**Hand-over note: visit to the model-equipment maker**

They sell to model builders through specialist dealers and want a standard-size brushless digital servo for large model cars, aircraft and small robot joints. It sits in the middle of their price range. Cost matters, but a returned servo costs them a dealer's goodwill. They expect to sell 5,000 a year.

**Performance at 8.4 V**
- 17.6 kg cm (1.73 N m) at stall, and 0.09 s for 60°.
- A quarter of the stall torque held for long spells, often in a closed hull with little air.
- Driven travel of 90° each way. Even in a crash the shaft must not pass 110° either way.
- No more than 1° of free play at the shaft.
- Users fit arms as short as 20 mm and pull on them at full torque.

**What it must fit**
- Mounting opening 41 x 20.5 mm, with four screws on 48.4 x 10 mm through the usual grommets, which need 4.5 mm holes.
- At most 33 mm below the mounting face, and 48 mm tall including the shaft.
- Standard 25-tooth output spline, 5.9 mm across, with an M3 horn screw.
- Three-wire receiver lead with the flat plug at 2.54 mm pitch, supply in the middle. The plug is good for 3 A lasting and 5 A for seconds.
- At most 70 g with its lead.

**Surroundings and repair**
Expect dust, wet grass and splashes. They claim no sealing class. The lead gets tugged. Dealers do repairs, so gears and electronics must be reachable with one small screwdriver and without breaking glue.

**Who makes it**
The customer's own shop is a small-gear and servo works. It can't grind hardened bores under about 3 mm. A few people assemble by hand at benches, so nothing should need a third hand or a special jig to line up.

The designer's answer:

**What the numbers ask for**

Full torque on a 20 mm arm is 1.73 / 0.020 = 86 N sideways on the shaft. 0.09 s for 60° is 667°/s, or 111 rpm. The opening allows a body of about 40 x 20 mm. That width governs the gears.

**1. Motor and ratio**

I take a 15 x 15 mm brushless motor, 3,700 rpm/V and 1.7 Ω. At 8.4 V it runs free at 31,080 rpm and stalls at 12.5 mN m, drawing 4.9 A. That is close to the plug's 5 A, so the controller allows the supply 4.5 A at most. At stall, 4.5 A x 8.4 V = 38 W in the winding, which means 4.7 A there and about 11.9 mN m.

- Speed sets the highest ratio: 31,080 / 111 = 280.
- Torque sets the lowest: 1.73 / (0.0119 x 0.70) = 208, if the train is 70 % efficient.

I choose 253:1.

Within the 4.5 A, each servo's limit is set so that it stalls at 1.73 N m. One limit of 3.6 A for all would give 10.7 mN m at the motor. A train of 63 % would then reach 0.0107 x 253 x 0.63 = 1.71 N m and just miss, while one of 78 % would give 2.1 N m and overload the upper bearing on a 20 mm arm. The model's supply note still says 3.6 A for all and must be changed to match.

**2. Four stages folded onto three gear axes**

Three stages would be cheaper. The case joint leaves 17.3 mm inside, and a last wheel of 32 teeth at module 0.5 is already 16.55 mm across. That fixes the last stage at 3.2:1. The other two would then need 8.9:1 each, and an 8-tooth pinion at module 0.3 would drive a 21 mm wheel. It doesn't fit.

Four stages with every gear on its own axis, in one row, would put 36.6 mm between motor and output, before adding the wheels' radii. So the first gear turns on the third gear's lower journal. The output stands at x = -10, the first and third gears at 0.5, the second at 9.5 and the motor at 8.6 mm.

| Stage | Teeth | Module | Face | Tooth force / (face x module) at stall |
|---|---|---|---|---|
| 1 | 8:46 | 0.3 | 1.1 mm | 17 MPa |
| 2 | 11:49 | 0.3 | 1.5 mm | 53 MPa |
| 3 | 11:34 | 0.4 | 2 mm | 99 MPa |
| 4 | 10:32 | 0.5 | 4 mm | 108 MPa |

These figures are before friction, and they choose the metals:
- Stages 3 and 4, and all the compound gears' pinions: case-hardened 16MnCr5.
- Second wheel: 42CrMo4 bought at 30 HRC, because a thin bell would distort in hardening.
- First wheel, the fastest: 7075 aluminium. Its motor pinion is brass.

**3. An output shaft that takes a short arm**

The last mesh pushes with 1.73 / 0.008 / cos 20° = 230 N. I put the lower bearing (5 x 11 x 3) inside the output gear, on a hollow post, and the upper one (6 x 10 x 3, sealed) in the cover's boss. A bearing wholly below the output's teeth would run into the first wheel, which reaches to 3.45 mm from the output's axis. The centres are 9.2 mm apart with the mesh between them, so the lower bearing takes 171 N.

The arm adds 86 N at 4.75 mm above the upper bearing. With both forces in their worst directions, the lower bearing sees 216 N of about 280 N static, and the upper 190 N of about 218 N.

**4. Shafts that can't cock**

Wheels turning on fixed pins would tilt by their play over a short bore. The second and third pinions are therefore cut on their own shafts, with a journal at each end. The third gear's upper bush takes about 180 N on 3 x 1.3 mm, or 46 MPa, and friction brings it to about 48. The second gear's lower journal takes only 21 N, so it runs directly in the deck's moulding.

**5. One piece holds the centres**

A moulded gear deck carries motor, potentiometer, post, lower bush and a tower for the second gear. The motor pinion works in the tower's foot, through a window. Post, bush seat and tower bore are sized in one set-up. Six crush ribs centre the top cover on the deck without play.

The last two meshes have 0.04 and 0.05 mm backlash. Their centres can close by backlash / (2 tan 20°), 0.055 and 0.069 mm, before they bind.

**6. Getting the heat out**

At a quarter of stall torque the winding carries about 1 A and makes nearly 2 W. An all-plastic case would keep that heat in. An all-aluminium one would need lugs, bosses and bearing seats machined. I make only the middle in 6063, with a 15.1 mm cradle round the 15 mm motor. Grooves 0.3 mm deep at 1.45 mm pitch add 2 x 0.3 / 1.45 = 41 % to the surface they cover. In still air the gain will be smaller.

The case height is a stack: motor 15, squeezed pad 2.15, board 0.8 and board seat 0.75, together 18.7 mm. The pad brings the motor's heat to a thermistor and holds the board down.

**7. Angle, stops and wiring**

A potentiometer under the deck reads the output directly. Its slit blade springs in the gear's slot, so it adds no play. A tab on the output gear meets two blocks in the cover at ±95°. The contact is 3.2 x 2 mm at 6.5 mm radius: 1,730 / 6.5 / 6.5 = 41 MPa at stall.

Eight motor wires pass down a 5.6 mm slot in the cradle. No wire crosses a moving joint. The eleven inner wires are soldered and have slack, so the board comes out on them. Plugs would take up board space.

**8. Splashes and tugs**

Each of the three case joints has a lip and a 0.7 mm ring squeezed to 0.52 mm, or 26 %. The four screws pass outside the rings. A rubber strain relief is trapped between case and bottom cover, with ears behind the wall to take a pull.

**Making it, 5,000 a year**
- Top cover, deck, bottom cover: injection moulded PA6-GF30, with 0.6° draft on the covers.
- Middle case: slices of a hollow extrusion, milled from both ends, grooved and anodised. The section needs only an extrusion die.
- Output gear: metal injection moulded, because a hob would run on from the spline into the bearing's journal. It is tapped, hardened and ground on both bearing seats.
- Other gears: turned and hobbed. Hardened journals and thrust faces are ground. The first pinion's 2.25 mm bore is too small for the shop to grind, so it is reamed before hardening, with play for distortion.
- Bushes: turned brass, knurled.
- Strain relief: moulded NBR. Pad: die-cut silicone. Control board: four-layer FR4.
- Bought: motor, potentiometer, bearings, screws, rings, plug.

**Putting it together**
1. Press bushes into deck and cover, pinions into wheels, the motor pinion onto its shaft, and each bearing by its outer ring.
2. Screw motor and potentiometer under the deck. Lower the deck onto the case, wires down the slot. Here and at both covers, the sealing ring goes round the lip before the joint closes.
3. Lay the first gear between two nest ribs, which hold it until its shaft arrives. Add the second gear, then the output at mid travel.
4. Drop the third gear through the first. Grease.
5. Lower the top cover; bearing and bushes slide onto their journals.
6. From below, solder the board, and seat it and the strain relief. Close the bottom cover, which fits either way round.
7. Drive four 2 x 28 screws, which reach 6.3 mm into the top cover.
8. Screw the servo to a plate, with a 100 mm arm pulling on a spring balance. At 8.4 V, raise the current limit in short pulls until the balance reads 1.76 kg, and store it through the white wire.

For repair, the same four screws release both covers.

**Check against the brief**
- Stall torque: to be tested. It needs 1.73 / 253 / 0.0119 = 57 % efficiency; I estimate 63 to 78 %. The limit set on each servo keeps a good train from giving more than 1.73 N m.
- Speed: to be tested. At a steady 28,150 rpm the motor has 1.2 mN m left for drag. The run-up from rest also takes part of the 0.09 s, and must be worked out from the rotor's inertia.
- Lasting quarter torque: to be tested in a closed hull.
- Travel: the stops at ±95° leave room for ±90° driven; met. Whether the plastic blocks hold in a crash, beyond stall torque, is to be tested.
- Free play: to be tested. The teeth give 0.5° and the journals an estimated 0.3°.
- 20 mm arm: to be tested. At 1.73 N m both bearings stay within their static ratings, with 15 % spare at the upper one, but the plastic post and seat that hold them must last too.
- Opening: the 40 x 20 mm body fits. The strain relief stands out 6.6 mm, so the cable end must be worked through first; to be tried. The fillets under the lugs reach 0.3 mm past each end of the opening, so the grommets' flanges must hold the lugs off the panel.
- Mounting holes 4.5 mm on 48.4 x 10 mm, spline 25 teeth and 5.9 mm across, horn thread M3, plug at 2.54 mm pitch with the supply in the middle: met.
- Below the mounting face 29.2 mm (33 allowed), height 43 mm (48), mass 63 g (70): met.
- Plug current: the stall's draw of up to 4.5 A is allowed only for seconds, so the firmware must cut a long stall. That firmware, which also keeps each servo's limit, is still to be written. A quarter of the torque draws about 1 A at most, within the lasting 3 A.
- Dust, wet grass, splashes and tugs: to be tested.
- Repair: met for access. A new lead or board needs soldering. After a new board, motor or gears, the dealer must set the limit again as in step 8. That takes a balance and a means of storing the limit; the customer must be asked whether dealers can have both.
- Bench assembly: to be tried. The output shaft guides the top cover first, but its two bushes must then find their journals together.
- Cost: not costed. Tools, parts and bench time must be priced at 5,000 a year before release.

One weak tooth surface is the second wheel's. I estimate 1,160 MPa on its unhardened flanks at stall, and steel of 30 HRC bears only about 770 MPa lastingly. Repeated stalls can pit it, so it needs harder flanks, such as nitrided ones. A wider face alone would have to grow from 1.5 to 3.4 mm, and the first pinion has only 2.05 mm of free teeth. Its wear then needs a life test.

design.py (build123d, millimetres) builds the pieces and their assembly, and ends with product, the parts list, where each made piece names the folder of its shop programs. Its other words: bodies: what moves as one, the first standing still; joins: how the copies of a body hold; joints: a tree, each at 0 in the pose drawn; stops: copies that meet at the end of a range; couples: gears, screws, belts and cables; cables: drawn only; order: each copy with the way it comes from, and how far; show: about six seconds of the product at work; yearly: how many are made in a year; spec: the ratings, loads, sizes and flows of such a product; drives: what moves each axis; tools: tool points with their payload; tolerances: datums, sizes and fits that matter, by piece. Part 1 of 2:

FILE: design.py
"""Standard-size brushless digital servo, 17.6 kg cm at 8.4 V, with a four-stage metal gear train."""

import math

from build123d import *


# Case
length, width, corner_r = 40, 20, 0.8
bottom_h, case_h, deck_h, top_h, plateau_h = 3, 18.7, 2.1, 11.8, 1.2
case_z = bottom_h
deck_z = case_z + case_h
top_z = deck_z + deck_h
draft, inside_r, edge_r, seam = 0.6, 0.45, 0.3, 0.2
screw_x, screw_y, screw_d, screw_l = 17.7, 7.7, 2, 28
screw_clear, screw_pilot, screw_depth = 2.2, 1.7, 9.6

# The three case joints share one register, lip and ring gasket
joint_wall, joint_corner, joint_r = 1.35, 5.1, 2
lip_play, lip_t, lip_h = 0.08, 0.9, 1
gasket_cord, rebate_w, rebate_h = 0.7, 0.8, 0.52

# Gear train of 253:1: module, pinion teeth, wheel teeth, profile shift, backlash of the mesh
stage_1 = (0.3, 8, 46, 0.5, 0.05)
stage_2 = (0.3, 11, 49, 0.6, 0.04)
stage_3 = (0.4, 11, 34, 0.45, 0.04)
stage_4 = (0.5, 10, 32, 0.45, 0.05)
pressure_angle, tip_relief, root_fillet = 20, 0.15, 0.32


def centres(stage):
    return stage[0] * (stage[1] + stage[2]) / 2


def pinion_of(stage):
    """Module, teeth, shift, outside diameter and the gear's half of the backlash; the tips are shortened to keep their land."""
    module, teeth, _, shift, backlash = stage
    return module, teeth, shift, round(module * (teeth + 2 + 2 * shift - 2 * tip_relief), 2), backlash / 2


def wheel_of(stage):
    module, _, teeth, shift, backlash = stage
    return module, teeth, -shift, round(module * (teeth + 2 - 2 * shift), 2), backlash / 2


output_x = -10
centre_x = output_x + centres(stage_4)
tower_x = centre_x + centres(stage_3)
motor_x = centre_x + centres(stage_1)

# Bushes (bore, outside), journals and compound gears
pin_bush, main_bush = (2.2, 4), (3, 4.5)
bush_l, bush_press, bush_chamfer, bush_wall = 1.9, 0.04, 0.2, 1
ledge_w, ledge_h = 0.5, 0.5
journal_play, journal_chamfer, journal_root_r, journal_end_gap = 0.01, 0.2, 0.25, 0.2
journal_d, main_journal_d = pin_bush[0] - journal_play, main_bush[0] - journal_play
bore_d, bore_chamfer = 2.25, 0.2
first_face, first_l, first_bore = 1.1, 3.15, 3.5
second_face, second_h, second_l, second_bore = 1.5, 5.9, 4.4, 4.8
second_hub_d, second_recess_d, second_web, second_chamfer = 9.4, 7, 2, 0.3
third_face, third_l, third_bore = 2, 6.5, 5.5
stub_press, stub_chamfer = 0.035, 0.2
motor_pinion_l, motor_pinion_bore, knurl_d = 2, 1, 1.08
thrust_gap, gear_float = 0.05, 0.15
deck_bush_z = deck_z + ledge_h
first_z = deck_bush_z + bush_l + thrust_gap
third_z = first_z + first_l + thrust_gap
second_z = first_z + first_face + 0.3
second_pinion_z = third_z + third_l - second_l
second_stub_l = second_z + second_h - second_pinion_z
top_bush_z = third_z + third_l + gear_float
top_journal_l = gear_float + bush_l - journal_end_gap
third_journal_l, second_journal_l = third_z - deck_bush_z + thrust_gap, 2.2
motor_pinion_z = first_z - 0.7

# Output gear; its origin is the underside of the hub
upper_bearing, lower_bearing = (6, 10, 3), (5, 11, 3)  # MR106-2RS and 618/5
output_z = second_z
hub_d, hub_h, output_face, output_fillet = 13.4, 1.85, 4, 0.55
collar_d, collar_top, end_play = 6.5, 9, 0.2
upper_journal_d = 5.995  # g5: the upper bearing slides on
lower_seat_d, relief_d, relief_h = 10.99, 10, 3.3
slot_l, slot_w, slot_top, slot_lead_in = 4.6, 1.5, 5.8, 0.3
output_h, spline_l, spline_chamfer = 17.45, 4, 0.3
spline_teeth, spline_d, spline_root, spline_land = 25, 5.9, 5.25, 0.14  # standard 25T servo spline
horn_thread, horn_thread_l, horn_core, horn_core_l = 3, 6, 2.5, 9  # M3 horn screw
tab_w, tab_top, tab_root_r, tab_root_l = 3.2, 8.4, 0.5, 6.7
travel, stop_angle = 90, 95
upper_bearing_z = output_z + collar_top + end_play

# Top cover; its origin is the middle of its rim
roof_t, step_h, step_x, step_y = 1.3, 0.6, 5.2, 4.4
lug_z, lug_t, lug_tip, lug_w, lug_r, lug_root_r = 5.4, 2.4, 27.5, 18.4, 2, 0.9
mount_x, mount_y, mount_d, mount_slot = 24.2, 5, 4.5, 3.4  # standard servo pattern, 48.4 x 10
rib_w, rib_root, rib_tip = 1.2, 2, 0.3
plateau_r, plateau_end_r, plateau_end_x, plateau_edge, label_depth = 9.7, 6, 10, 0.7, 0.15
boss_d, boss_top_d, boss_h, boss_bevel, boss_hole = 13.8, 11.4, 3.1, 0.9, 6.6
upper_seat_d, bearing_lip_d, web_w = 9.97, 8.6, 3
stop_block_z, stop_block_l, stop_block_in = 8.1, 5, 4.3

# Gear deck; its origin is the middle of the face that lies on the middle case
floor_t, upper_lip_h = 1.5, 1.6
crush_r, crush, crush_x, nest_r = 0.4, 0.02, 10, 0.6
post_d, post_foot_d, post_bore = 5, 6.1, 3.3
post_shoulder = output_z - deck_z
post_top = post_shoulder + lower_bearing[2] - 0.1
tower_d, tower_h, tower_top_d, tower_top = 6.4, 4.7, 4.6, second_pinion_z - thrust_gap - deck_z
tower_bore, tower_bore_l = 2.22, second_journal_l + journal_end_gap - thrust_gap
tower_well_d, tower_well_l = 2.05, 0.55  # the cored hole goes on under the reamed bore, and holds grease
chamber_d, chamber_h, scallop_play = 3.9, 3.95, 0.3
pot_screw_y, pot_boss_d, pot_boss_h, pot_screw_pilot, pot_screw_top = 6.1, 3.3, 3.4, 1.35, 1.3
small_screw_d, motor_screw_l, pot_screw_l, small_screw_clear = 1.6, 4, 5, 1.8

# Middle case; its origin is the middle of its lower face
case_wall, cradle_d, cradle_wall, cradle_end, wire_slot = 2, 15.1, 1.4, 12, 5.6
cradle_z, cradle_stock, board_ledge, deck_register, void_r = 6, 0.2, 1.7, 1.3, 0.8
groove_w, groove_depth, groove_pitch, groove_z, grooves, grooves_left_out = 0.7, 0.3, 1.45, 1.6, 11, 2
bevel, bevel_z, bevel_top = 1.4, 2.5, 17.4

# Bottom cover
bottom_floor, corner_h, corner_notch, bottom_edge = 1.2, 2.1, 4.8, 1.2
board_seat = 0.75

# Strain relief; its origin is on the lead's axis, in the case's end face
sleeve_l, sleeve_w, sleeve_h, sleeve_r, sleeve_drop = 6.6, 5.8, 3.5, 0.6, 0.3
collar_w, collar_h, collar_t, collar_taper, collar_drop = 6.6, 4.4, 1.2, 1, 0.6
neck_h, ear_w, ear_t, neck_squeeze, wire_squeeze = 2.8, 7.6, 1, 0.08, 0.15
wire_d = 1.4
lead_notch_h = rebate_h + neck_h  # the neck lies over the gasket, level with the roof of its rebate
lead_z = case_z + lead_notch_h - neck_h / 2

# Motor, potentiometer, board and pad
motor_d, motor_l, motor_pilot_d, motor_pilot_h, motor_screw_y = 15, 15, 4, 0.7, 5
outlet_w, outlet_h, outlet_proud = 4, 2.2, 0.5
rotor_d, rotor_l, air_gap, shaft_d = 7, 9.5, 0.25, 1
pot_l, pot_w, pot_h, pot_ear_t, pot_pilot_d, pot_pilot_h = 11, 8.6, 4.6, 0.8, 4.4, 0.7
pot_shaft_d, pot_lug_x, pot_lug_l, pot_lug_pitch = 3, 4, 2, 2.5
blade_grip, blade_slit, blade_slit_l = 0.1, 0.4, 4.4
board_t, board_play, board_end, notch_x, notch_w = 0.8, 0.2, -15.6, -13.2, 7.4
board_z = case_z + board_seat
board_top = board_z + board_t
pad_l, pad_w, pad_r, pad_t, pad_x = 5, 7, 1.5, 2.5, 13
# The board's wire holes: diameter and places
lead_holes = 1, [(-11.6, k * 2.2) for k in (-1, 0, 1)]
phase_holes = 0.8, [(-1.4, k * 4.6) for k in (-1, 0, 1)]
hall_holes = 0.5, [(-4.2, -6.4 + k * 1.4) for k in range(5)]
pot_holes = 0.5, [(-7, -5.4 + k * 1.4) for k in range(3)]
phase_wire_d, signal_wire_d = 0.8, 0.5
# Slack of the inner wires, which lets the board come out of the case
phase_loop_r, phase_loop_z, signal_loop_r, hall_loop_z, sensor_loop_x = 2.7, 11.5, 1.6, 14, -12

# Plug, 2.54 mm pitch, and the hank of the lead with its twist tie
plug_l, plug_w, plug_t, plug_pitch = 14, 8, 2.6, 2.54
plug_back_l, plug_back_w, plug_back_t = 4.5, 8.8, 3.4
latch_l, latch_w, latch_t, latch_slit, latch_window = 4.2, 1.5, 0.6, 0.3, 0.8
tie_d, tie_r, tie_pitch, tie_turns, tie_tail = 1.2, 3.8, 2.4, 2, 2.5
fold_r = 4.5
hank = Location((-95, 17, 0), (0, 0, -8))
plug_place = Location((-83, 11.5, 8.5)) * Rot(Z=-14) * Rot(Y=-10)

UP = (Align.CENTER, Align.CENTER, Align.MIN)
screw_places = [(sx * screw_x, sy * screw_y) for sx in (-1, 1) for sy in (-1, 1)]


def level(z):
    return Plane.XY.offset(z)


def polar(r, angle):
    return r * math.cos(angle), r * math.sin(angle)


def turned(*profile):
    """A solid of revolution about Z from the (radius, z) corners of its section."""
    with BuildPart() as part:
        with BuildSketch(Plane.XZ):
            with BuildLine():
                Polyline(*profile, close=True)
            make_face()
        revolve(axis=Axis.Z)
    return part.part


def footprint():
    with BuildSketch() as sketch:
        RectangleRounded(length, width, corner_r)
    return sketch.sketch


def register(grow=0):
    """The outline of the case joints, grown or shrunk: its cut corners pass inside the four screws."""
    with BuildSketch() as sketch:
        Rectangle(length - 2 * (joint_wall - grow), width - 2 * (joint_wall - grow))
        chamfer(sketch.vertices(), joint_corner + grow * (2 - math.sqrt(2)))
        fillet(sketch.vertices(), joint_r + grow)
    return sketch.sketch


def lip(z, height):
    """A locating lip that rises (or hangs) from z, with a lead-in at its tip."""
    with BuildPart() as part:
        extrude(level(z) * register(-lip_play), height * 0.7)
        extrude(level(z + height * 0.7) * register(-lip_play), abs(height) * 0.3, dir=(0, 0, math.copysign(1, height)), taper=30)
        extrude(level(z) * register(-lip_play - lip_t), height, mode=Mode.SUBTRACT)
    return part.part


def hollow(outline, height, floor, taper=0):
    """The room inside a moulding, rounded where its walls meet its lowest (0) or highest (-1) face."""
    with BuildPart() as part:
        extrude(outline, height, taper=taper)
        fillet(part.faces().sort_by(Axis.Z)[floor].edges(), inside_r)
    return part.part


def half_tooth(gear, r):
    """Half the angle that an involute tooth takes up at radius r."""
    module, teeth, shift, _, thinning = gear
    alpha = math.radians(pressure_angle)
    beta = math.acos(min(1, module * teeth / 2 * math.cos(alpha) / r))
    thickness = module * (math.pi / 2 + 2 * shift * math.tan(alpha)) - thinning
    return thickness / (module * teeth) + math.tan(alpha) - alpha - math.tan(beta) + beta


def toothed(gear, fillet_size=root_fillet):
    """The outline of a spur gear, with a tooth on +X."""
    module, teeth, shift, outside, _ = gear
    root, tip = module * (teeth / 2 + shift - 1.25), outside / 2
    round_off = fillet_size * module
    start = root + round_off
    flank = [(r, half_tooth(gear, r)) for r in (start + (tip - start) * t for t in (0, 0.15, 0.4, 0.7, 1))]
    waist, land = flank[0][1], flank[-1][1]
    foot = waist + round_off / root
    with BuildSketch() as tooth:
        with BuildLine():
            for side in (-1, 1):
                Spline([polar(r, side * half) for r, half in flank])
                ThreePointArc(polar(start, side * waist), polar(root + 0.32 * round_off, side * (waist + 0.32 * round_off / root)), polar(root, side * foot))
            ThreePointArc(polar(tip, -land), (tip, 0), polar(tip, land))
            Polyline(polar(root, -foot), polar(root - module, -foot), polar(root - module, foot), polar(root, foot))
        make_face()
    with BuildSketch() as sketch:
        Circle(root)
        with PolarLocations(0, teeth):
            add(tooth.sketch)
    return sketch.sketch


def plateau(inset=0):
    with BuildSketch() as sketch:
        with Locations((centre_x, 0)):
            Circle(plateau_r - inset)
        with Locations((plateau_end_x, 0)):
            Circle(plateau_end_r - inset)
    return sketch.sketch


def lug_outline():
    with BuildSketch() as sketch:
        RectangleRounded(2 * lug_tip, lug_w, lug_r)
        with GridLocations(2 * mount_x, 2 * mount_y, 2, 2):
            Circle(mount_d / 2, mode=Mode.SUBTRACT)
        with GridLocations(2 * lug_tip, 2 * mount_y, 2, 2):
            Rectangle(2 * (lug_tip - mount_x), mount_slot, mode=Mode.SUBTRACT)
    return sketch.sketch


def shaft_boss():
    """The bevelled boss round the output, blended into the roof."""
    r, top = boss_d / 2, top_h + boss_h
    with BuildPart() as part:
        with BuildSketch(Plane.XZ) as section:
            Polygon((0, top_h - edge_r), (r + 2 * edge_r, top_h - edge_r), (r + 2 * edge_r, top_h), (r, top_h), (r, top - boss_bevel), (boss_top_d / 2, top), (0, top), align=None)
            fillet(section.vertices().filter_by_position(Axis.X, boss_top_d / 2 - 0.1, r + 0.1), edge_r)
        revolve(axis=Axis.Z)
    return part.part


def make_top_cover():
    ceiling = top_h - roof_t
    seat_z, bush_z = upper_bearing_z - top_z, top_bush_z - top_z
    seat_top = seat_z + upper_bearing[2]
    lug_top = lug_z + lug_t
    with BuildPart() as part:
        # Shell, drafted both ways from the lugs' underside, with stepped roof corners
        extrude(level(lug_z) * footprint(), top_h - lug_z, taper=draft)
        fillet(part.faces().sort_by(Axis.Z)[-1].edges(), edge_r)
        extrude(level(lug_z) * footprint(), lug_z, dir=(0, 0, -1), taper=draft)
        with BuildSketch(level(top_h - step_h)):
            Rectangle(length + 2, width + 2)
            x, y = length / 2, width / 2
            Polygon((x, step_y - y), (x, y - step_y), (x - step_x, y), (step_x - x, y), (-x, y - step_y), (-x, step_y - y), (step_x - x, -y), (x - step_x, -y), align=None, mode=Mode.SUBTRACT)
        extrude(amount=step_h, mode=Mode.SUBTRACT)
        # Slotted lugs and their ribs
        with BuildSketch(Plane.XZ):
            Rectangle(length - 0.2, 2 * top_h)
            with Locations((0, lug_z + lug_t / 2)):
                Rectangle(2 * lug_tip, lug_t)
        lugs = extrude(amount=width, both=True, mode=Mode.PRIVATE)
        lugs = lugs.fillet(lug_root_r, lugs.edges().filter_by(Axis.Y).filter_by(lambda edge: abs(edge.center().X) < lug_tip - 1 and 1 < edge.center().Z < lug_top + 1))
        lugs &= extrude(level(lug_z - lug_root_r) * lug_outline(), lug_t + 2 * lug_root_r, mode=Mode.PRIVATE)
        add(lugs)
        rims = part.edges().filter_by(lambda edge: abs(edge.center().Z - lug_top) < 0.01 and abs(edge.center().X) > length / 2 + lug_root_r)
        fillet(rims, edge_r)
        with BuildSketch(Plane.XZ):
            root = length / 2 - 0.1
            Polygon((-lug_tip, lug_top - edge_r), (lug_tip, lug_top - edge_r), (lug_tip, lug_top + rib_tip), (root, lug_top + rib_root), (-root, lug_top + rib_root), (-lug_tip, lug_top + rib_tip), align=None)
        extrude(amount=rib_w / 2, both=True)
        # Plateau with its label recess, and the bevelled shaft boss
        extrude(level(top_h) * plateau(), plateau_h)
        chamfer(part.faces().sort_by(Axis.Z)[-1].edges(), 0.3)
        extrude(level(top_h + plateau_h) * plateau(plateau_edge), -label_depth, mode=Mode.SUBTRACT)
        with Locations((output_x, 0)):
            add(shaft_boss())
        # Gear room, cored out under the plateau, and the gasket's rebate
        add(hollow(register(), ceiling, -1, taper=draft), mode=Mode.SUBTRACT)
        extrude(register(rebate_w), rebate_h, mode=Mode.SUBTRACT)
        with BuildSketch(level(ceiling)):
            add(plateau(roof_t + 0.2))
            with Locations((output_x, 0)):
                Circle(boss_d / 2, mode=Mode.SUBTRACT)
        extrude(amount=plateau_h - label_depth, mode=Mode.SUBTRACT)
        # Bush bosses, and a web that ties the third gear's to the bearing seat
        with Locations((centre_x, 0, ceiling)):
            Box(centre_x - output_x - boss_d / 2 + 1, web_w, top_h - ceiling, align=(Align.MAX, Align.CENTER, Align.MIN))
        for x, (_, outside) in ((centre_x, main_bush), (tower_x, pin_bush)):
            with Locations((x, 0, bush_z)):
                Cylinder(outside / 2 + bush_wall, top_h - bush_z, align=UP)
                Cylinder((outside - bush_press) / 2, bush_l, align=UP, mode=Mode.SUBTRACT)
        # Blocks that the output gear's tab meets face to face, past the driven travel; they let the bearing in
        seat_r = upper_seat_d / 2
        with BuildSketch(level(stop_block_z)):
            with Locations((output_x, 0)):
                Rectangle(stop_block_l, width - 2, align=(Align.MIN, Align.CENTER))
                Rectangle(stop_block_l, 2 * stop_block_in, align=(Align.MIN, Align.CENTER), mode=Mode.SUBTRACT)
                Circle(seat_r + 0.2, mode=Mode.SUBTRACT)
                for side in (-1, 1):
                    Rectangle(width, tab_w, rotation=side * stop_angle, align=(Align.MAX, Align.CENTER), mode=Mode.SUBTRACT)
            with Locations((centre_x, 0)):
                Circle(wheel_of(stage_3)[3] / 2 + 0.4, mode=Mode.SUBTRACT)
        extrude(amount=top_h - 0.1 - stop_block_z)
        # Bearing seat, whose shoulder touches the outer ring only
        with Locations((output_x, 0)):
            add(turned((0, ceiling), (seat_r + 0.2, ceiling), (seat_r, ceiling + 0.3), (seat_r, seat_top), (bearing_lip_d / 2, seat_top), (bearing_lip_d / 2, seat_top + 0.1),
                       (boss_hole / 2, seat_top + 0.1), (boss_hole / 2, top_h + boss_h), (0, top_h + boss_h)), mode=Mode.SUBTRACT)
        # Pilot holes of the case screws
        with Locations(*screw_places):
            add(turned((0, 0), (screw_pilot / 2 + 0.2, 0), (screw_pilot / 2, 0.3), (screw_pilot / 2 - 0.07, screw_depth), (0, screw_depth)), mode=Mode.SUBTRACT)
    return part.part


def pinion_chamber():
    """The motor's pilot hole and the room of its pinion, which opens toward the first wheel."""
    pilot_r = motor_pilot_d / 2 + 0.02
    return turned((0, 0), (pilot_r + 0.2, 0), (pilot_r, 0.2), (pilot_r, floor_t - 0.6), (chamber_d / 2, floor_t - 0.5), (chamber_d / 2 - 0.16, chamber_h), (0, chamber_h))


def journal_tower():
    """The tower in which the second gear's lower journal runs, hollowed on one side to let the first wheel down past it."""
    scallop_r = wheel_of(stage_1)[3] / 2 + scallop_play
    with BuildPart() as part:
        with Locations((tower_x, 0)):
            add(turned((0, floor_t), (tower_d / 2, floor_t), (tower_d / 2 - 0.1, tower_h), (tower_top_d / 2, tower_h), (tower_top_d / 2 - 0.05, tower_top), (0, tower_top)))
        with Locations((centre_x, 0, floor_t)):
            Cone(scallop_r - 0.1, scallop_r, tower_top - floor_t, align=UP, mode=Mode.SUBTRACT)
    return part.part


def make_gear_deck():  # only its rim reaches the outside
    with BuildPart() as part:
        # Plate with a lip to each side: full thickness under the output's post, hollowed at the motor's end
        extrude(footprint(), deck_h)
        chamfer(part.faces().sort_by(Axis.Z)[-1].edges(), seam)
        with BuildSketch(mode=Mode.PRIVATE) as tray:
            add(register(-lip_play - lip_t))
            with Locations((centre_x, 0)):
                Rectangle(length, width, align=(Align.MIN, Align.CENTER), mode=Mode.INTERSECT)
            fillet(tray.vertices().group_by(Axis.X)[0], joint_r / 2)
        add(hollow(level(floor_t) * tray.sketch, deck_h, 0), mode=Mode.SUBTRACT)
        add(lip(deck_h, upper_lip_h))
        add(lip(0, -lip_h))
        # Crush ribs, which centre the top cover without play and keep the bushes in line
        rib_x, rib_y, rib_top = length / 2 - joint_wall + crush - crush_r, width / 2 - joint_wall + crush - crush_r, 0.7 * upper_lip_h
        with Locations((-rib_x, 0, deck_h), (rib_x, 0, deck_h), *[(x, y, deck_h) for x in (-crush_x, crush_x) for y in (-rib_y, rib_y)]):
            add(turned((0, 0), (crush_r, 0), (crush_r, rib_top - 0.2), (crush_r - 0.15, rib_top), (0, rib_top)))
        # Ribs that nest the first wheel, with tower and post, until the third gear's journal comes through it
        nest_y = wheel_of(stage_1)[3] / 2 + scallop_play + nest_r
        with Locations((centre_x, -nest_y, deck_h), (centre_x, nest_y, deck_h)):
            Cylinder(nest_r, rib_top - 0.1, align=UP)
        # Tower of the second gear, with the motor's pinion in its foot
        add(journal_tower())
        with Locations((motor_x, 0)):
            add(pinion_chamber(), mode=Mode.SUBTRACT)
        bore_r, bore_z = tower_bore / 2, tower_top - tower_bore_l
        with Locations((tower_x, 0)):
            add(turned((0, bore_z), (bore_r, bore_z), (bore_r, tower_top - bore_chamfer), (bore_r + bore_chamfer, tower_top), (0, tower_top)), mode=Mode.SUBTRACT)
        with Locations((tower_x, 0, bore_z - tower_well_l)):
            Cylinder(tower_well_d / 2, tower_well_l, align=UP, mode=Mode.SUBTRACT)
        # Boss of the third gear's lower bush, which stops on a ledge
        with Locations((centre_x, 0, ledge_h)):
            Cylinder(pin_bush[1] / 2 + bush_wall, bush_l, align=UP)
            Cylinder((pin_bush[1] - bush_press) / 2, bush_l, align=UP, mode=Mode.SUBTRACT)
            Cylinder(pin_bush[1] / 2 - ledge_w, 2 * ledge_h, mode=Mode.SUBTRACT)
        # Hollow post of the lower bearing, and the potentiometer's pilot and screw bosses
        with Locations((output_x, 0)):
            add(turned((0, deck_h), (post_foot_d / 2 + 0.15, deck_h), (post_foot_d / 2, deck_h + 0.3), (post_foot_d / 2 - 0.1, post_shoulder), (post_d / 2, post_shoulder),
                       (post_d / 2, post_top - 0.3), (post_d / 2 - 0.2, post_top), (0, post_top)))
            add(turned((0, 0), (pot_pilot_d / 2 + 0.03, 0), (pot_pilot_d / 2 + 0.03, pot_pilot_h + 0.1), (post_bore / 2 + 0.07, pot_pilot_h + 0.1), (post_bore / 2, post_top), (0, post_top)), mode=Mode.SUBTRACT)
            with GridLocations(0, 2 * pot_screw_y, 1, 2):
                add(turned((0, 0), (pot_boss_d / 2 + 0.06, 0), (pot_boss_d / 2, -pot_boss_h), (0, -pot_boss_h)))
                add(turned((0, pot_screw_top), (pot_screw_pilot / 2 - 0.04, pot_screw_top), (pot_screw_pilot / 2, -pot_boss_h), (0, -pot_boss_h)), mode=Mode.SUBTRACT)
        # Screw holes
        with Locations((motor_x, -motor_screw_y), (motor_x, motor_screw_y)):
            Cylinder(small_screw_clear / 2, floor_t, align=UP, mode=Mode.SUBTRACT)
        with Locations(*screw_places):
            Cylinder(screw_clear / 2, deck_h, align=UP, mode=Mode.SUBTRACT)
    return part.part


def case_voids():
    """The hollow of the extrusion: the electronics' room, the motor's cradle, and the slot between them down which the motor's wires pass."""
    with BuildSketch() as room:
        add(register(joint_wall - case_wall))
        with Locations((motor_x, 0)):
            Circle(cradle_d / 2 + cradle_wall, mode=Mode.SUBTRACT)
            Rectangle(length, width, align=(Align.MIN, Align.CENTER), mode=Mode.SUBTRACT)
        fillet(room.vertices().group_by(Axis.X)[-1], void_r)
    with BuildSketch() as bay:
        add(register(joint_wall - case_wall))
        with Locations((cradle_end, 0)):
            Rectangle(length, width, align=(Align.MIN, Align.CENTER), mode=Mode.INTERSECT)
        with Locations((motor_x, 0)):
            Circle(cradle_d / 2 - cradle_stock)
        fillet([v for v in bay.vertices() if abs(v.X - cradle_end) < 0.01], void_r / 2)
    with BuildSketch() as void:
        add([room.sketch, bay.sketch])
        with Locations((motor_x, 0)):
            Rectangle(cradle_d, wire_slot, align=(Align.MAX, Align.CENTER))
        fillet([v for v in void.vertices() if abs(abs(v.Y) - wire_slot / 2) < 0.01 and abs(v.X) < motor_x], void_r / 2)
    return void.sketch


def make_middle_case():
    with BuildPart() as part:
        extrude(footprint(), case_h)
        # Hollows, registers and gasket rebates
        extrude(case_voids(), case_h, mode=Mode.SUBTRACT)
        with Locations((motor_x, 0)):
            Cylinder(cradle_d / 2, case_h, align=UP, mode=Mode.SUBTRACT)
        extrude(register(joint_wall - case_wall), cradle_z, mode=Mode.SUBTRACT)
        for z, way, depth in ((0, 1, board_ledge), (case_h, -1, deck_register)):
            extrude(level(z) * register(), way * depth, mode=Mode.SUBTRACT)
            extrude(level(z) * register(rebate_w), way * rebate_h, mode=Mode.SUBTRACT)
        # Cooling grooves; the lowest two leave the cable end plain; square at the bottom
        for k in range(grooves):
            with BuildSketch(level(groove_z + k * groove_pitch - groove_w / 2)):
                Rectangle(length + 2, width + 2)
                Rectangle(length - 2 * groove_depth, width - 2 * groove_depth, mode=Mode.SUBTRACT)
                if k < grooves_left_out:
                    with Locations((-length / 2, 0)):
                        Rectangle(4, width - 2 * groove_depth, mode=Mode.SUBTRACT)
            extrude(amount=groove_w, mode=Mode.SUBTRACT)
        # Bevelled corners
        with BuildSketch(level(bevel_z)):
            with GridLocations(length, width, 2, 2):
                RegularPolygon(bevel, 4)
        extrude(amount=bevel_top - bevel_z, mode=Mode.SUBTRACT)
        # Notch of the strain relief, and screw holes
        with Locations((-length / 2, 0)):
            Box(2 * case_wall + 2, sleeve_w, lead_notch_h, align=UP, mode=Mode.SUBTRACT)
        with Locations(*screw_places):
            Cylinder(screw_clear / 2, case_h, align=UP, mode=Mode.SUBTRACT)
    return part.part


def make_bottom_cover():
    with BuildPart() as part:
        extrude(level(bottom_h) * footprint(), bottom_h, dir=(0, 0, -1), taper=draft)
        # Corner notches for the screw heads
        with BuildSketch():
            with GridLocations(length, width, 2, 2):
                RectangleRounded(2 * corner_notch, 2 * corner_notch, corner_notch / 2 + 0.1)
        extrude(amount=corner_h, mode=Mode.SUBTRACT)
        fillet(part.faces().sort_by(Axis.Z)[0].edges(), bottom_edge)
        # Room for the board's parts, and the lip on which the board lies
        add(hollow(level(bottom_floor) * register(-lip_play - lip_t), bottom_h, 0), mode=Mode.SUBTRACT)
        add(lip(bottom_h, board_seat))
        # The lip carries the gasket all round; it is lowered under the strain relief at both ends, so the cover fits either way
        with Locations((0, 0, bottom_h + rebate_h)):
            Box(length, ear_w + 0.4, lip_h, align=UP, mode=Mode.SUBTRACT)
        with Locations(*screw_places):
            Cylinder(screw_clear / 2, bottom_h, align=UP, mode=Mode.SUBTRACT)
    return part.part


def lead_way():
    """Three joined holes that are tight on the lead's wires."""
    with BuildSketch() as sketch:
        with GridLocations(wire_d, 0, 3, 1):
            Circle((wire_d - wire_squeeze) / 2)
        Rectangle(2 * wire_d, wire_d / 2)
    return sketch.sketch


def make_strain_relief():
    with BuildPart() as part:
        # Sleeve and collar
        with BuildSketch(Plane.YZ.offset(-collar_t - collar_taper)) as sleeve:
            with Locations((0, -sleeve_drop)):
                RectangleRounded(sleeve_w, sleeve_h, sleeve_r)
        extrude(amount=collar_t + collar_taper - sleeve_l)
        with BuildSketch(Plane.YZ.offset(-collar_t)) as collar:
            with Locations((0, -collar_drop)):
                RectangleRounded(collar_w, collar_h, sleeve_r)
        extrude(amount=collar_t)
        loft([collar.sketch, sleeve.sketch])
        # Neck, which the case's notch and the cover's lip squeeze onto the wires, and the ears that take a pull on the lead
        Box(case_wall, sleeve_w + 2 * neck_squeeze, neck_h + 2 * neck_squeeze, align=(Align.MIN, Align.CENTER, Align.CENTER))
        with Locations((case_wall, 0)):
            Box(ear_t, ear_w, neck_h + 2 * neck_squeeze, align=(Align.MIN, Align.CENTER, Align.CENTER))
        extrude(Plane.YZ.offset(-sleeve_l) * lead_way(), sleeve_l + case_wall + ear_t, mode=Mode.SUBTRACT)
    return part.part


def serrations():
    """Corners of the output spline: straight flanks between a narrow land and a narrow root."""
    pitch, tip, root = 2 * math.pi / spline_teeth, spline_land / spline_d, spline_land / spline_root
    tooth = ((spline_root, root - pitch / 2), (spline_d, -tip), (spline_d, tip), (spline_root, pitch / 2 - root))
    return [polar(d / 2, k * pitch + angle) for k in range(spline_teeth) for d, angle in tooth]


def output_blank(stock=0):
    """The output gear before it is tapped, with `stock` on its two bearing seats."""
    wheel_top, spline_z = hub_h + output_face, output_h - spline_l
    journal_r, seat_r, spline_r, collar_r = upper_journal_d / 2 + stock, lower_seat_d / 2 - stock, spline_d / 2, collar_d / 2
    with BuildPart() as part:
        # Hub, collar and journal
        add(turned((0, 0), (hub_d / 2, 0), (hub_d / 2, wheel_top), (collar_r + 0.4, wheel_top), (collar_r, wheel_top + 0.2), (collar_r, collar_top), (journal_r, collar_top),
                   (journal_r, spline_z - spline_chamfer), (journal_r - spline_chamfer / 2, spline_z), (0, spline_z)))
        # Spline with its lead-in, and the hole of the horn's screw
        with BuildSketch(level(spline_z - spline_chamfer)):
            Polygon(*serrations(), align=None)
        extrude(amount=spline_l + spline_chamfer)
        add(turned((spline_r - spline_chamfer, output_h), (spline_r + 0.1, output_h), (spline_r + 0.1, output_h - spline_chamfer - 0.1)), mode=Mode.SUBTRACT)
        add(turned((0, output_h), (horn_thread / 2 + 0.2, output_h), (horn_core / 2, output_h - 0.45), (horn_core / 2 - 0.05, output_h - horn_core_l), (0, output_h - horn_core_l)), mode=Mode.SUBTRACT)
        # Wheel, and the stop tab, which stands on teeth that never come into mesh
        extrude(level(hub_h) * toothed(wheel_of(stage_4), output_fillet), output_face)
        with BuildSketch(level(hub_h)):
            Circle(wheel_of(stage_4)[3] / 2)
            Rectangle(width, tab_w, align=(Align.MAX, Align.CENTER), mode=Mode.INTERSECT)
            Circle(collar_r - 0.2, mode=Mode.SUBTRACT)
        extrude(amount=tab_top - hub_h)
        with BuildSketch(Plane.YZ.offset(-tab_root_l)):
            with Locations((0, wheel_top + tab_root_r)):
                Rectangle(tab_w + 2 * tab_root_r, tab_root_r, align=(Align.CENTER, Align.MAX))
                with GridLocations(tab_w + 2 * tab_root_r, 0, 2, 1):
                    Circle(tab_root_r, mode=Mode.SUBTRACT)
        extrude(amount=tab_root_l - 2)
        # Seat of the lower bearing, and slot for the potentiometer's blade
        add(turned((0, 0), (seat_r + 0.3, 0), (seat_r, 0.3), (seat_r, lower_bearing[2]), (relief_d / 2, lower_bearing[2]), (relief_d / 2, relief_h), (0, relief_h)), mode=Mode.SUBTRACT)
        with BuildSketch():
            SlotOverall(slot_l, slot_w)
        extrude(amount=slot_top, mode=Mode.SUBTRACT)
        with BuildSketch(level(relief_h)):
            SlotOverall(slot_l + 2 * slot_lead_in, slot_w + 2 * slot_lead_in)
        extrude(amount=1.5 * slot_lead_in, taper=35, mode=Mode.SUBTRACT)
    return part.part


def make_output_gear():
    with BuildPart() as part:
        add(output_blank())
        with Locations((0, 0, output_h - horn_thread_l)):
            Cylinder(horn_thread / 2, horn_thread_l, align=UP, mode=Mode.SUBTRACT)
    return part.part


def pinion(stage, long, wheel_bore, stub_l, stub_on_top=False):
    """A pinion's teeth. At one end they are ground down, and their lands are a press fit in the wheel's bore."""
    r, tip = (wheel_bore + stub_press) / 2, pinion_of(stage)[3]
    stub = [(r - stub_chamfer, 0), (tip, 0), (tip, stub_l), (r, stub_l), (r, stub_chamfer)]
    with BuildPart() as part:
        extrude(toothed(pinion_of(stage)), long)
        add(turned(*[(x, long - z if stub_on_top else z) for x, z in stub]), mode=Mode.SUBTRACT)
    return part.part


def journal(d, long):
    """A ground journal that rises from a pinion's end, with a radius at its root and a lead-in at its tip."""
    with BuildPart() as part:
        with BuildSketch(Plane.XZ) as section:
            Rectangle(d / 2, long, align=(Align.MIN, Align.MIN))
            chamfer(section.vertices().group_by(Axis.Y)[-1].sort_by(Axis.X)[-1], journal_chamfer)
            Rectangle(d / 2 + journal_root_r, journal_root_r, align=(Align.MIN, Align.MIN))
            with Locations((d / 2 + journal_root_r, journal_root_r)):
                Circle(journal_root_r, mode=Mode.SUBTRACT)
        revolve(axis=Axis.Z)
    return part.part


def make_first_pinion():  # it runs on the third pinion's lower journal
    r = bore_d / 2  # too small to grind: reamed before hardening, with play for the distortion
    with BuildPart() as part:
        add(pinion(stage_2, first_l, first_bore, first_face))
        add(turned((0, 0), (r, 0), (r, first_l - bore_chamfer), (r + bore_chamfer, first_l), (0, first_l)), mode=Mode.SUBTRACT)
    return part.part


def make_second_pinion():  # cut on its shaft, which runs in the deck's tower and a bush of the top cover
    with BuildPart() as part:
        add(pinion(stage_3, second_l, second_bore, second_stub_l))
        add(journal(journal_d, second_journal_l), rotation=(180, 0, 0))
        with Locations((0, 0, second_l)):
            add(journal(journal_d, top_journal_l))
    return part.part


def make_third_pinion():  # cut on its shaft, which runs in a bush at each end
    with BuildPart() as part:
        add(pinion(stage_4, third_l, third_bore, third_face, stub_on_top=True))
        add(journal(journal_d, third_journal_l), rotation=(180, 0, 0))
        with Locations((0, 0, third_l)):
            add(journal(main_journal_d, top_journal_l))
    return part.part


def make_first_wheel():
    with BuildPart() as part:
        extrude(toothed(wheel_of(stage_1)), first_face)
        Cylinder(first_bore / 2, first_face, align=UP, mode=Mode.SUBTRACT)
    return part.part


def make_second_wheel():  # a bell that covers the deck's tower
    with BuildPart() as part:
        Cylinder(second_hub_d / 2, second_h, align=UP)
        chamfer(part.faces().sort_by(Axis.Z)[-1].edges(), second_chamfer)
        extrude(toothed(wheel_of(stage_2)), second_face)
        Cylinder(second_recess_d / 2, second_h - second_web, align=UP, mode=Mode.SUBTRACT)
        Cylinder(second_bore / 2, second_h, align=UP, mode=Mode.SUBTRACT)
    return part.part


def make_third_wheel():
    with BuildPart() as part:
        extrude(toothed(wheel_of(stage_3)), third_face)
        Cylinder(third_bore / 2, third_face, align=UP, mode=Mode.SUBTRACT)
    return part.part


def make_motor_pinion():
    with BuildPart() as part:
        extrude(toothed(pinion_of(stage_1)), motor_pinion_l)
        Cylinder(motor_pinion_bore / 2, motor_pinion_l, align=UP, mode=Mode.SUBTRACT)
    return part.part


def bush(bore, outside):
    """Knurled outside, to hold in its moulded seat."""
    with BuildPart() as part:
        Cylinder(outside / 2, bush_l, align=UP)
        Cylinder(bore / 2, bush_l, align=UP, mode=Mode.SUBTRACT)
        chamfer(part.edges().filter_by(GeomType.CIRCLE), bush_chamfer)
    return part.part


def make_pin_bush():
    return bush(*pin_bush)


def make_main_bush():  # the third gear's upper bush, which takes most of both tooth forces
    return bush(*main_bush)


def board_outline():
    with BuildSketch() as sketch:
        add(register(-board_play))
        with Locations((board_end, 0)):
            Rectangle(length, width, align=(Align.MIN, Align.CENTER), mode=Mode.INTERSECT)
            RectangleRounded(2 * (notch_x - board_end), notch_w, 1, mode=Mode.SUBTRACT)
    return sketch.sketch


def make_control_board():
    with BuildPart() as part:
        extrude(board_outline(), board_t)
        for hole_d, places in (lead_holes, phase_holes, hall_holes, pot_holes):
            with Locations(*places):
                Cylinder(hole_d / 2, board_t, align=UP, mode=Mode.SUBTRACT)
    return part.part


def make_board_pad():  # a soft gap pad: it holds the board down, and brings the motor's heat to the thermistor
    with BuildPart() as part:
        with BuildSketch():
            RectangleRounded(pad_l, pad_w, pad_r)
        extrude(amount=pad_t)
    return part.part


def make_case_gasket():  # an O-ring, as it lies stretched round a lip
    path = register(gasket_cord / 2).faces()[0].outer_wire()
    with BuildPart() as part:
        with BuildSketch(Plane(path @ 0, z_dir=path % 0)):
            Circle(gasket_cord / 2)
        sweep(path=path)
    return part.part


def inner_ring(bore, outside, wide):
    return turned((bore / 2, 0), (bore / 2 + 0.45, 0), (bore / 2 + 0.45, wide), (bore / 2, wide))


def outer_ring(bore, outside, wide):
    """The outer ring of a miniature bearing, with its balls, cage and any seals."""
    r, ring, shield = outside / 2, outside / 2 - 0.5, bore / 2 + 0.45
    return turned((r, 0), (r, wide), (ring, wide), (ring, wide - 0.15), (shield, wide - 0.15), (shield, 0.15), (ring, 0.15), (ring, 0))


def make_upper_bearing_inner_ring():
    return inner_ring(*upper_bearing)


def make_upper_bearing_outer_ring():
    return outer_ring(*upper_bearing)


def make_lower_bearing_inner_ring():
    return inner_ring(*lower_bearing)


def make_lower_bearing_outer_ring():
    return outer_ring(*lower_bearing)


def make_motor_stator():  # the origin is the middle of its mounting face
    with BuildPart() as part:
        with Locations((0, 0, -motor_l)):
            Cylinder(motor_d / 2, motor_l, align=UP)
        chamfer(part.edges().filter_by(GeomType.CIRCLE), 0.3)
        Cylinder(motor_pilot_d / 2, motor_pilot_h, align=UP)
        # Outlet of the eight wires
        with Locations((0, 0, 0.3 - motor_l)):
            Box(motor_d / 2 + outlet_proud, outlet_w, outlet_h, align=(Align.MAX, Align.CENTER, Align.MIN))
        with Locations((0, 0, -motor_l / 2)):
            Cylinder(rotor_d / 2 + air_gap, rotor_l + 2 * air_gap, mode=Mode.SUBTRACT)
        with Locations((0, 0, 1 - motor_l)):
            Cylinder(shaft_d / 2, motor_l, align=UP, mode=Mode.SUBTRACT)
        with Locations((0, -motor_screw_y, -3.2), (0, motor_screw_y, -3.2)):
            Cylinder(small_screw_d / 2, 3.2, align=UP, mode=Mode.SUBTRACT)
    return part.part


def make_motor_rotor():
    with BuildPart() as part:
        with Locations((0, 0, -motor_l / 2)):
            Cylinder(rotor_d / 2, rotor_l)
        with Locations((0, 0, 1.1 - motor_l)):
            Cylinder(shaft_d / 2, motor_l - 1.1 + motor_pinion_z + motor_pinion_l - deck_z, align=UP)
        with Locations((0, 0, motor_pinion_z - deck_z)):
            Cylinder(knurl_d / 2, motor_pinion_l, align=UP)
    return part.part


def make_potentiometer():  # the origin is the middle of its upper face
    with BuildPart() as part:
        with BuildSketch():
            RectangleRounded(pot_l, pot_w, 1.5)
        extrude(amount=-pot_h)
        Cylinder(pot_pilot_d / 2, pot_pilot_h, align=UP)
        with BuildSketch(level(-pot_boss_h)):
            SlotCenterToCenter(2 * pot_screw_y, pot_boss_d, rotation=90)
            with GridLocations(0, 2 * pot_screw_y, 1, 2):
                Circle(small_screw_clear / 2, mode=Mode.SUBTRACT)
        extrude(amount=-pot_ear_t)
        with Locations((pot_lug_x, 0, -pot_h - pot_lug_l)):
            with GridLocations(0, pot_lug_pitch, 1, 3):
                Box(0.4, 1.2, pot_lug_l, align=UP)
        with Locations((0, 0, 1 - pot_h)):
            Cylinder(pot_shaft_d / 2, pot_h, align=UP, mode=Mode.SUBTRACT)
    return part.part


def make_potentiometer_shaft():  # its slit blade springs in the output gear's slot and leaves no play
    blade_z, blade_top = output_z + relief_h - 0.3 - deck_z, output_z + slot_top - 0.4 - deck_z
    with BuildPart() as part:
        with Locations((0, 0, 1 - pot_h)):
            Cylinder(pot_shaft_d / 2, blade_top + pot_h - 1, align=UP)
        with Locations((0, 0, blade_z)):
            with GridLocations(0, slot_w + blade_grip + pot_shaft_d, 1, 2):
                Box(pot_shaft_d, pot_shaft_d, blade_top, align=UP, mode=Mode.SUBTRACT)
        with Locations((0, 0, blade_top - blade_slit_l)):
            Box(pot_shaft_d, blade_slit, blade_slit_l, align=UP, mode=Mode.SUBTRACT)
    return part.part


def pan_screw(d, long, head_d, head_h, tip_l, tip_d):
    with BuildPart() as part:
        add(turned((0, -long), (tip_d / 2, -long), (d / 2, tip_l - long), (d / 2, 0), (head_d / 2, 0), (head_d / 2, head_h), (0, head_h)))
        fillet(part.edges().group_by(Axis.Z)[-1], head_h / 2)
        with Locations((0, 0, head_h * 0.4)):
            with PolarLocations(0, 2, angular_range=180):
                Box(d, d / 4, head_h, align=UP, mode=Mode.SUBTRACT)
    return part.part


def make_case_screw():
    return pan_screw(screw_d, screw_l, 3.3, 1.1, 0.5, 1.4)


def make_motor_screw():  # ISO 7045
    return pan_screw(small_screw_d, motor_screw_l, 3.2, 1.3, 0.2, 1.2)


def make_potentiometer_screw():
    return pan_screw(small_screw_d, pot_screw_l, 3, 1.33, 1.28, 0.3)


def make_plug():  # the origin is where the wires enter, the sockets face +X
    along, under = (Align.MIN, Align.CENTER, Align.CENTER), (Align.MIN, Align.CENTER, Align.MIN)
    with BuildPart() as part:
        Box(plug_l, plug_w, plug_t, align=along)
        chamfer(part.edges().filter_by(Axis.X).group_by(Axis.Z)[0], 0.5)
        with Locations((0, 0, (plug_back_t - plug_t) / 2)):
            Box(plug_back_l, plug_back_w, plug_back_t, align=along)
        with GridLocations(0, plug_pitch, 1, 3):
            with Locations((plug_l - 5, 0)):
                Box(5, 1.1, 1.1, align=along, mode=Mode.SUBTRACT)
            with Locations((plug_back_l, 0, -plug_t / 2)):
                Box(latch_l + latch_window, latch_w + 2 * latch_slit, latch_t, align=under, mode=Mode.SUBTRACT)
                Box(latch_l, latch_w, latch_t, align=under)
    return part.part


def meshing(phase, teeth, mate, way):
    """The angle of a gear with `mate` teeth that lies in direction `way` of one which stands at `phase`."""
    return way + 180 + 180 / mate - (phase - way) * teeth / mate


third_phase = meshing(0, stage_4[2], stage_4[1], 0)
second_phase = meshing(third_phase, stage_3[2], stage_3[1], 0)
first_phase = meshing(second_phase, stage_2[2], stage_2[1], 180)
motor_phase = meshing(first_phase, stage_1[2], stage_1[1], 0)


def lead(side):
    """One of the three wires, from its hole in the board, through the strain relief and the tied hank, to the plug."""
    y, low, (hole_x, hole_y) = side * wire_d, wire_d / 2, lead_holes[1][side + 1]
    back, on, layer = (-1, 0, 0), (1, 0, 0), [tie_r + tie_d / 2 + (k - 1.5) * wire_d for k in range(4)]

    def at(place, x, z, way, across=y):
        return ["frame", list((place * Pos(x, across, z)).position), list((place * Pos(way)).position - place.position)]

    def fold(x, z, way, shift=0):
        return [at(hank, x, z, (way, 0, 0), y + shift), at(hank, x + way * fold_r, z + fold_r, (0, 0, 1), y + shift), at(hank, x, z + 2 * fold_r, (-way, 0, 0), y + shift)]

    case = Location((-length / 2, 0, lead_z))
    return [["frame", [hole_x, hole_y, board_top + low], back], at(case, case_wall + ear_t, 0, back), at(case, -sleeve_l, 0, back),
            at(Location((-41, 4.4, 0), (0, 0, -8)), 0, 1.6, (-1, 0, -0.15)), at(Location((-50, 3.6, 0)), 0, low, back), at(Location((-70, 9.2, 0), (0, 0, -16)), 0, low, back),
            at(hank, 3, layer[0], back), at(hank, -3, layer[0], back), *fold(-24, low, -1, -3), at(hank, -3, layer[1], on), at(hank, 3, layer[1], on),
            *fold(22, low, 1, 4.6), at(hank, 3, layer[2], back), at(hank, -3, layer[2], back), *fold(-27, low, -1, 4), at(hank, -3, layer[3], on), at(hank, 2, layer[3], on),
            at(plug_place, 0, 0, on, side * plug_pitch)]


def twist_tie():
    """Two turns of coated wire round the hank, with a tail toward the floor."""
    turns = [Pos(tie_pitch * (k / 8 - 1), *polar(tie_r, math.radians(45 * k))) for k in range(8 * tie_turns + 4)]
    tail = turns[-1] * Pos(0, -tie_tail, -2 * tie_tail)
    return [["frame", list((hank * Pos(0, 0, tie_r + tie_d / 2) * place).position)] for place in (*turns, tail)]


UPWARD, DOWNWARD, AWAY, TOWARD = [0, 0, 1], [0, 0, -1], [-1, 0, 0], [1, 0, 0]  # away from the motor, and toward it


def wire(*points):
    return [["frame", [x, y, z], way] for x, y, z, way in points]


def outlet(y, above):
    """Where a wire leaves the motor, in line with the slot of the cradle."""
    return motor_x - motor_d / 2 - outlet_proud, y, deck_z - motor_l + above


def phase_wire(side, hole):
    """From the motor's outlet, round a loop and down into the board: the outer two arch sideways, the middle one curls."""
    (x, y), (x0, y0, z), r, top = hole, outlet(1.3 * side, 0.9), phase_loop_r, phase_loop_z
    if side:
        loop = [(x0 - r - 0.4, y0 + 0.5 * side, z + r, UPWARD), (x0 - r - 0.4, y0 + 0.5 * side, top, UPWARD), (x - 0.5, y - 0.1 * side, top + r, [0.2, side, 0]),
                (x, y + 2.5 * side, top, DOWNWARD), (x, y + 0.8 * side, z, [0, -0.4 * side, -1])]
    else:
        loop = [(x - 1 - r, 0.6, z, AWAY), (x - 1 - 2 * r, 0.6, z + r, UPWARD), (x - 1 - r, 0.2, z + 2 * r, [1, -0.2, 0]), (x - 1, -0.4, z + r, DOWNWARD), (x - 0.6, -0.6, z, [0.2, 0, -1])]
    return wire((x0, y0, z, AWAY), *loop, (x, y, board_top, DOWNWARD))


def hall_wire(k, hole):
    """From the motor's outlet, up the cradle's slot, over and down into the board."""
    (x, y), (x0, y0, z), r, top = hole, outlet(0.6 * (k - 2), 2), signal_loop_r, hall_loop_z + 0.7 * k
    across = [x - x0 + r, y - y0, 0]
    rise = math.hypot(*across) / 2
    return wire((x0, y0, z, AWAY), (x0 - r, y0, z + r, UPWARD), (x0 - r, y0, top, UPWARD), ((x0 - r + x) / 2, (y0 + y) / 2, top + rise, across),
                (x, y, top, DOWNWARD), (x, y, board_top, DOWNWARD))


def sensor_wire(lug, hole):
    """From a lug of the potentiometer, out toward the cable end, back and down into the board."""
    (x, y), lug_x, lug_y, z, r = hole, output_x + pot_lug_x, lug * pot_lug_pitch, deck_z - pot_h - pot_lug_l, signal_loop_r
    return wire((lug_x, lug_y, z, DOWNWARD), (lug_x - r, lug_y, z - r, AWAY), (sensor_loop_x, (lug_y + y) / 2, z - r, [-2, -1, 0]), (sensor_loop_x - r, (lug_y + 2 * y) / 3, z - 2.3 * r, DOWNWARD),
                (sensor_loop_x, y, z - 3.6 * r, TOWARD), (x - r, y, z - 3.6 * r, TOWARD), (x, y, z - 4.6 * r, DOWNWARD), (x, y, board_top, DOWNWARD))

if __name__ == "__main__":
    gasket, small_bush = make_case_gasket(), make_pin_bush()
    case_screw, motor_screw, pot_screw = make_case_screw(), make_motor_screw(), make_potentiometer_screw()
    assembly = Compound(children=[
        Location((0, 0, case_z)) * make_middle_case(),  # Middle case-1
        Location((0, 0, 0)) * make_bottom_cover(),  # Bottom cover-1
        Location((0, 0, deck_z)) * make_gear_deck(),  # Gear deck-1
        Location((0, 0, top_z)) * make_top_cover(),  # Top cover-1
        *[Location((0, 0, z)) * gasket for z in (case_z + rebate_h / 2, deck_z - rebate_h / 2, top_z + rebate_h / 2)],  # Case gasket
        *[Location((x, y, corner_h), (180, 0, 0)) * case_screw for x, y in screw_places],  # Case screw
        Location((motor_x, 0, deck_z)) * make_motor_stator(),  # Motor stator-1
        Location((motor_x, 0, deck_z)) * make_motor_rotor(),  # Motor rotor-1
        *[Location((motor_x, side * motor_screw_y, deck_z + floor_t)) * motor_screw for side in (-1, 1)],  # Motor screw, thread lock
        Location((motor_x, 0, motor_pinion_z), (0, 0, motor_phase)) * make_motor_pinion(),  # Motor pinion-1
        *[Location((x, 0, z)) * small_bush for x, z in ((centre_x, deck_bush_z), (tower_x, top_bush_z))],  # Pin bush
        Location((centre_x, 0, top_bush_z)) * make_main_bush(),  # Main bush-1
        Location((centre_x, 0, first_z), (0, 0, first_phase)) * make_first_wheel(),  # First wheel-1
        Location((centre_x, 0, first_z), (0, 0, first_phase)) * make_first_pinion(),  # First pinion-1
        Location((tower_x, 0, second_z), (0, 0, second_phase)) * make_second_wheel(),  # Second wheel-1
        Location((tower_x, 0, second_pinion_z), (0, 0, second_phase)) * make_second_pinion(),  # Second pinion-1
        Location((centre_x, 0, third_z + third_l - third_face), (0, 0, third_phase)) * make_third_wheel(),  # Third wheel-1
        Location((centre_x, 0, third_z), (0, 0, third_phase)) * make_third_pinion(),  # Third pinion-1
        Location((output_x, 0, output_z)) * make_output_gear(),  # Output gear-1
        Location((output_x, 0, upper_bearing_z)) * make_upper_bearing_inner_ring(),  # Upper bearing inner ring-1
        Location((output_x, 0, upper_bearing_z)) * make_upper_bearing_outer_ring(),  # Upper bearing outer ring-1
        Location((output_x, 0, output_z)) * make_lower_bearing_inner_ring(),  # Lower bearing inner ring-1
        Location((output_x, 0, output_z)) * make_lower_bearing_outer_ring(),  # Lower bearing outer ring-1
        Location((output_x, 0, deck_z)) * make_potentiometer(),  # Potentiometer-1
        Location((output_x, 0, deck_z)) * make_potentiometer_shaft(),  # Potentiometer shaft-1
        *[Location((output_x, side * pot_screw_y, deck_z - pot_boss_h - pot_ear_t), (180, 0, 0)) * pot_screw for side in (-1, 1)],  # Potentiometer screw
        Location((0, 0, board_z)) * make_control_board(),  # Control board-1
        Location((pad_x, 0, board_z + board_t)) * make_board_pad(),  # Board pad-1
        Location((-length / 2, 0, lead_z)) * make_strain_relief(),  # Strain relief-1
        plug_place * make_plug(),  # Plug-1
    ])

motor = "brushless motor 15 x 15 mm, 8.4 V, 9 W output, 3700 rpm/V, 1.7 ohm, 4.9 A and 12.5 mN m at stall, with 3.3 V Hall sensors and knurled shaft"
potentiometer = "potentiometer 5 kOhm, 220 degrees, conductive plastic, with slit blade shaft"
steel, nylon = "case-hardening steel 16MnCr5", "PA6-GF30"


def put(copies, way):
    return {"put": copies, "from": way, "travel": 40}


def compound_gear(name, way):
    """The wheel is pressed onto its pinion aside; the pair then drops into its place."""
    return [{"group": f"{name} gear", "steps": [{"put": [f"{name} pinion-1"]}, put([f"{name} wheel-1"], way)]}, put([f"@{name} gear"], UPWARD)]


product = {
    "name": "Brushless digital hobby servo",
    "yearly": 5000,
    "pieces": {
        "Top cover": {"folder": "top_cover", "material": nylon, "finish": "black plastic"},
        "Gear deck": {"folder": "gear_deck", "material": nylon, "finish": "black plastic"},
        "Bottom cover": {"folder": "bottom_cover", "material": nylon, "finish": "black plastic"},
        "Middle case": {"folder": "middle_case", "material": "aluminium 6063-T6", "finish": "#1e9bd7 anodised aluminium"},
        "Strain relief": {"folder": "strain_relief", "material": "rubber NBR", "finish": "black rubber"},
        "Output gear": {"folder": "output_gear", "material": steel, "finish": "steel"},
        "Third pinion": {"folder": "third_pinion", "material": steel, "finish": "steel"},
        "Third wheel": {"folder": "third_wheel", "material": steel, "finish": "steel"},
        "Second pinion": {"folder": "second_pinion", "material": steel, "finish": "steel"},
        "Second wheel": {"folder": "second_wheel", "material": "alloy steel 42CrMo4", "finish": "steel"},
        "First pinion": {"folder": "first_pinion", "material": steel, "finish": "steel"},
        "First wheel": {"folder": "first_wheel", "material": "aluminium 7075-T6", "finish": "aluminium"},
        "Motor pinion": {"folder": "motor_pinion", "material": "brass C360", "finish": "brass"},
        "Pin bush": {"folder": "pin_bush", "material": "brass C360", "finish": "brass"},
        "Main bush": {"folder": "main_bush", "material": "brass C360", "finish": "brass"},
        "Control board": {"folder": "control_board", "material": "FR4", "finish": "green plastic"},
        "Board pad": {"folder": "board_pad", "material": "silicone", "finish": "grey rubber"},
        "Motor stator": {"bought": motor, "finish": "steel", "grams": 11.5,
                         "threads": [{"male": False, "d": small_screw_d, "pitch": 0.35, "from": [0, y, 0], "to": [0, y, -3.2]} for y in (-motor_screw_y, motor_screw_y)]},
        "Motor rotor": {"bought": motor, "finish": "steel", "grams": 3},
        "Potentiometer": {"bought": potentiometer, "finish": "black plastic", "grams": 1.4},
        "Potentiometer shaft": {"bought": potentiometer, "material": "acetal (POM)", "finish": "black plastic", "grams": 0.2},
        "Upper bearing inner ring": {"bought": "sealed ball bearing MR106-2RS 6x10x3", "finish": "steel", "grams": 0.2},
        "Upper bearing outer ring": {"bought": "sealed ball bearing MR106-2RS 6x10x3", "finish": "steel", "grams": 0.5},
        "Lower bearing inner ring": {"bought": "open ball bearing 618/5 5x11x3", "finish": "steel", "grams": 0.25},
        "Lower bearing outer ring": {"bought": "open ball bearing 618/5 5x11x3", "finish": "steel", "grams": 0.9},
        "Case screw": {"bought": "thread-forming screw 2 x 28 for plastics, small pan head, cross recess", "material": "steel", "finish": "zinc steel", "grams": 0.6,
                       "threads": [{"male": True, "d": screw_d, "pitch": -0.65, "from": [0, 0, 8 - screw_l], "to": [0, 0, -screw_l]}]},
        "Motor screw, thread lock": {"bought": "ISO7045 M1.6x4"},
        "Potentiometer screw": {"bought": "TAPPING 1.6x5"},
        "Case gasket": {"bought": "O-ring 30 x 0.7 NBR, 50 Shore A", "material": "rubber NBR", "finish": "black rubber", "grams": 0.05},
        "Plug": {"bought": "servo lead plug, 3 sockets at 2.54 mm, 3 A lasting and 5 A for seconds", "material": "PA6", "finish": "black plastic", "grams": 0.6},
    },
    "bodies": {
        "frame": ["Middle case-1"],
        "output": ["Output gear-1", "Upper bearing inner ring-1", "Lower bearing outer ring-1", "Potentiometer shaft-1"],
        "third gear": ["Third wheel-1", "Third pinion-1"],
        "second gear": ["Second wheel-1", "Second pinion-1"],
        "first gear": ["First wheel-1", "First pinion-1"],
        "rotor": ["Motor rotor-1", "Motor pinion-1"],
    },
    "joins": [
        ["First pinion-1", "First wheel-1", "press"],
        ["Second pinion-1", "Second wheel-1", "press"],
        ["Third pinion-1", "Third wheel-1", "press"],
        ["Motor pinion-1", "Motor rotor-1", "press"],
        ["Upper bearing outer ring-1", "Top cover-1", "press"],
        ["Lower bearing outer ring-1", "Output gear-1", "press"],
        ["Pin bush-1", "Gear deck-1", "press"],
        ["Pin bush-2", "Top cover-1", "press"],
        ["Main bush-1", "Top cover-1", "press"],
        ["Board pad-1", "Control board-1", "glue"],  # the pad is self-adhesive
    ],
    "joints": [
        {"name": "output", "type": "hinge", "on": "frame", "moves": "output", "at": [output_x, 0, upper_bearing_z], "axis": UPWARD, "range": [-travel, travel]},
        {"name": "third gear", "type": "hinge", "on": "frame", "moves": "third gear", "at": [centre_x, 0, third_z + third_l / 2], "axis": UPWARD},
        {"name": "second gear", "type": "hinge", "on": "frame", "moves": "second gear", "at": [tower_x, 0, second_pinion_z + second_l / 2], "axis": UPWARD},
        {"name": "first gear", "type": "hinge", "on": "frame", "moves": "first gear", "at": [centre_x, 0, first_z + first_l / 2], "axis": UPWARD},
        {"name": "rotor", "type": "hinge", "on": "frame", "moves": "rotor", "at": [motor_x, 0, deck_z], "axis": UPWARD},
    ],
    "stops": [{"joint": "output", "at": end, "between": ["Output gear-1", "Top cover-1"]} for end in (-stop_angle, stop_angle)],
    "couples": [
        {"follows": "third gear", "drive": "output", "ratio": -stage_4[2] / stage_4[1], "between": ["Third pinion-1", "Output gear-1"]},
        {"follows": "second gear", "drive": "third gear", "ratio": -stage_3[2] / stage_3[1], "between": ["Second pinion-1", "Third wheel-1"]},
        {"follows": "first gear", "drive": "second gear", "ratio": -stage_2[2] / stage_2[1], "between": ["First pinion-1", "Second wheel-1"]},
        {"follows": "rotor", "drive": "first gear", "ratio": -stage_1[2] / stage_1[1], "between": ["Motor pinion-1", "First wheel-1"]},
    ],
    # 17.6 kg cm at stall and 0.09 s for 60 degrees, at 8.4 V; a quarter of the stall torque lasts.
    # Through the greased train (63 to 78 % efficient) stall needs 8.8 to 10.8 mN m of the motor's 12.5. The lost motion is 0.8 degrees.
    # At stall the lower bearing takes 171 N of its static 280 N, the bushes 48 MPa at most, and a stop block 41 MPa.
    "drives": [{"joint": "output", "by": ["Motor stator-1", "Motor rotor-1"], "rated": 0.43, "peak": 1.73, "speed": 667, "brake": False}],
    # A servo is rated by torque: this load stalls it on an arm of 100 mm. No horn is fitted, so it stands on the spline's end
    "tools": [{"on": "Output gear-1", "at": [output_x, 0, output_z + output_h], "payload_kg": 1.76}],
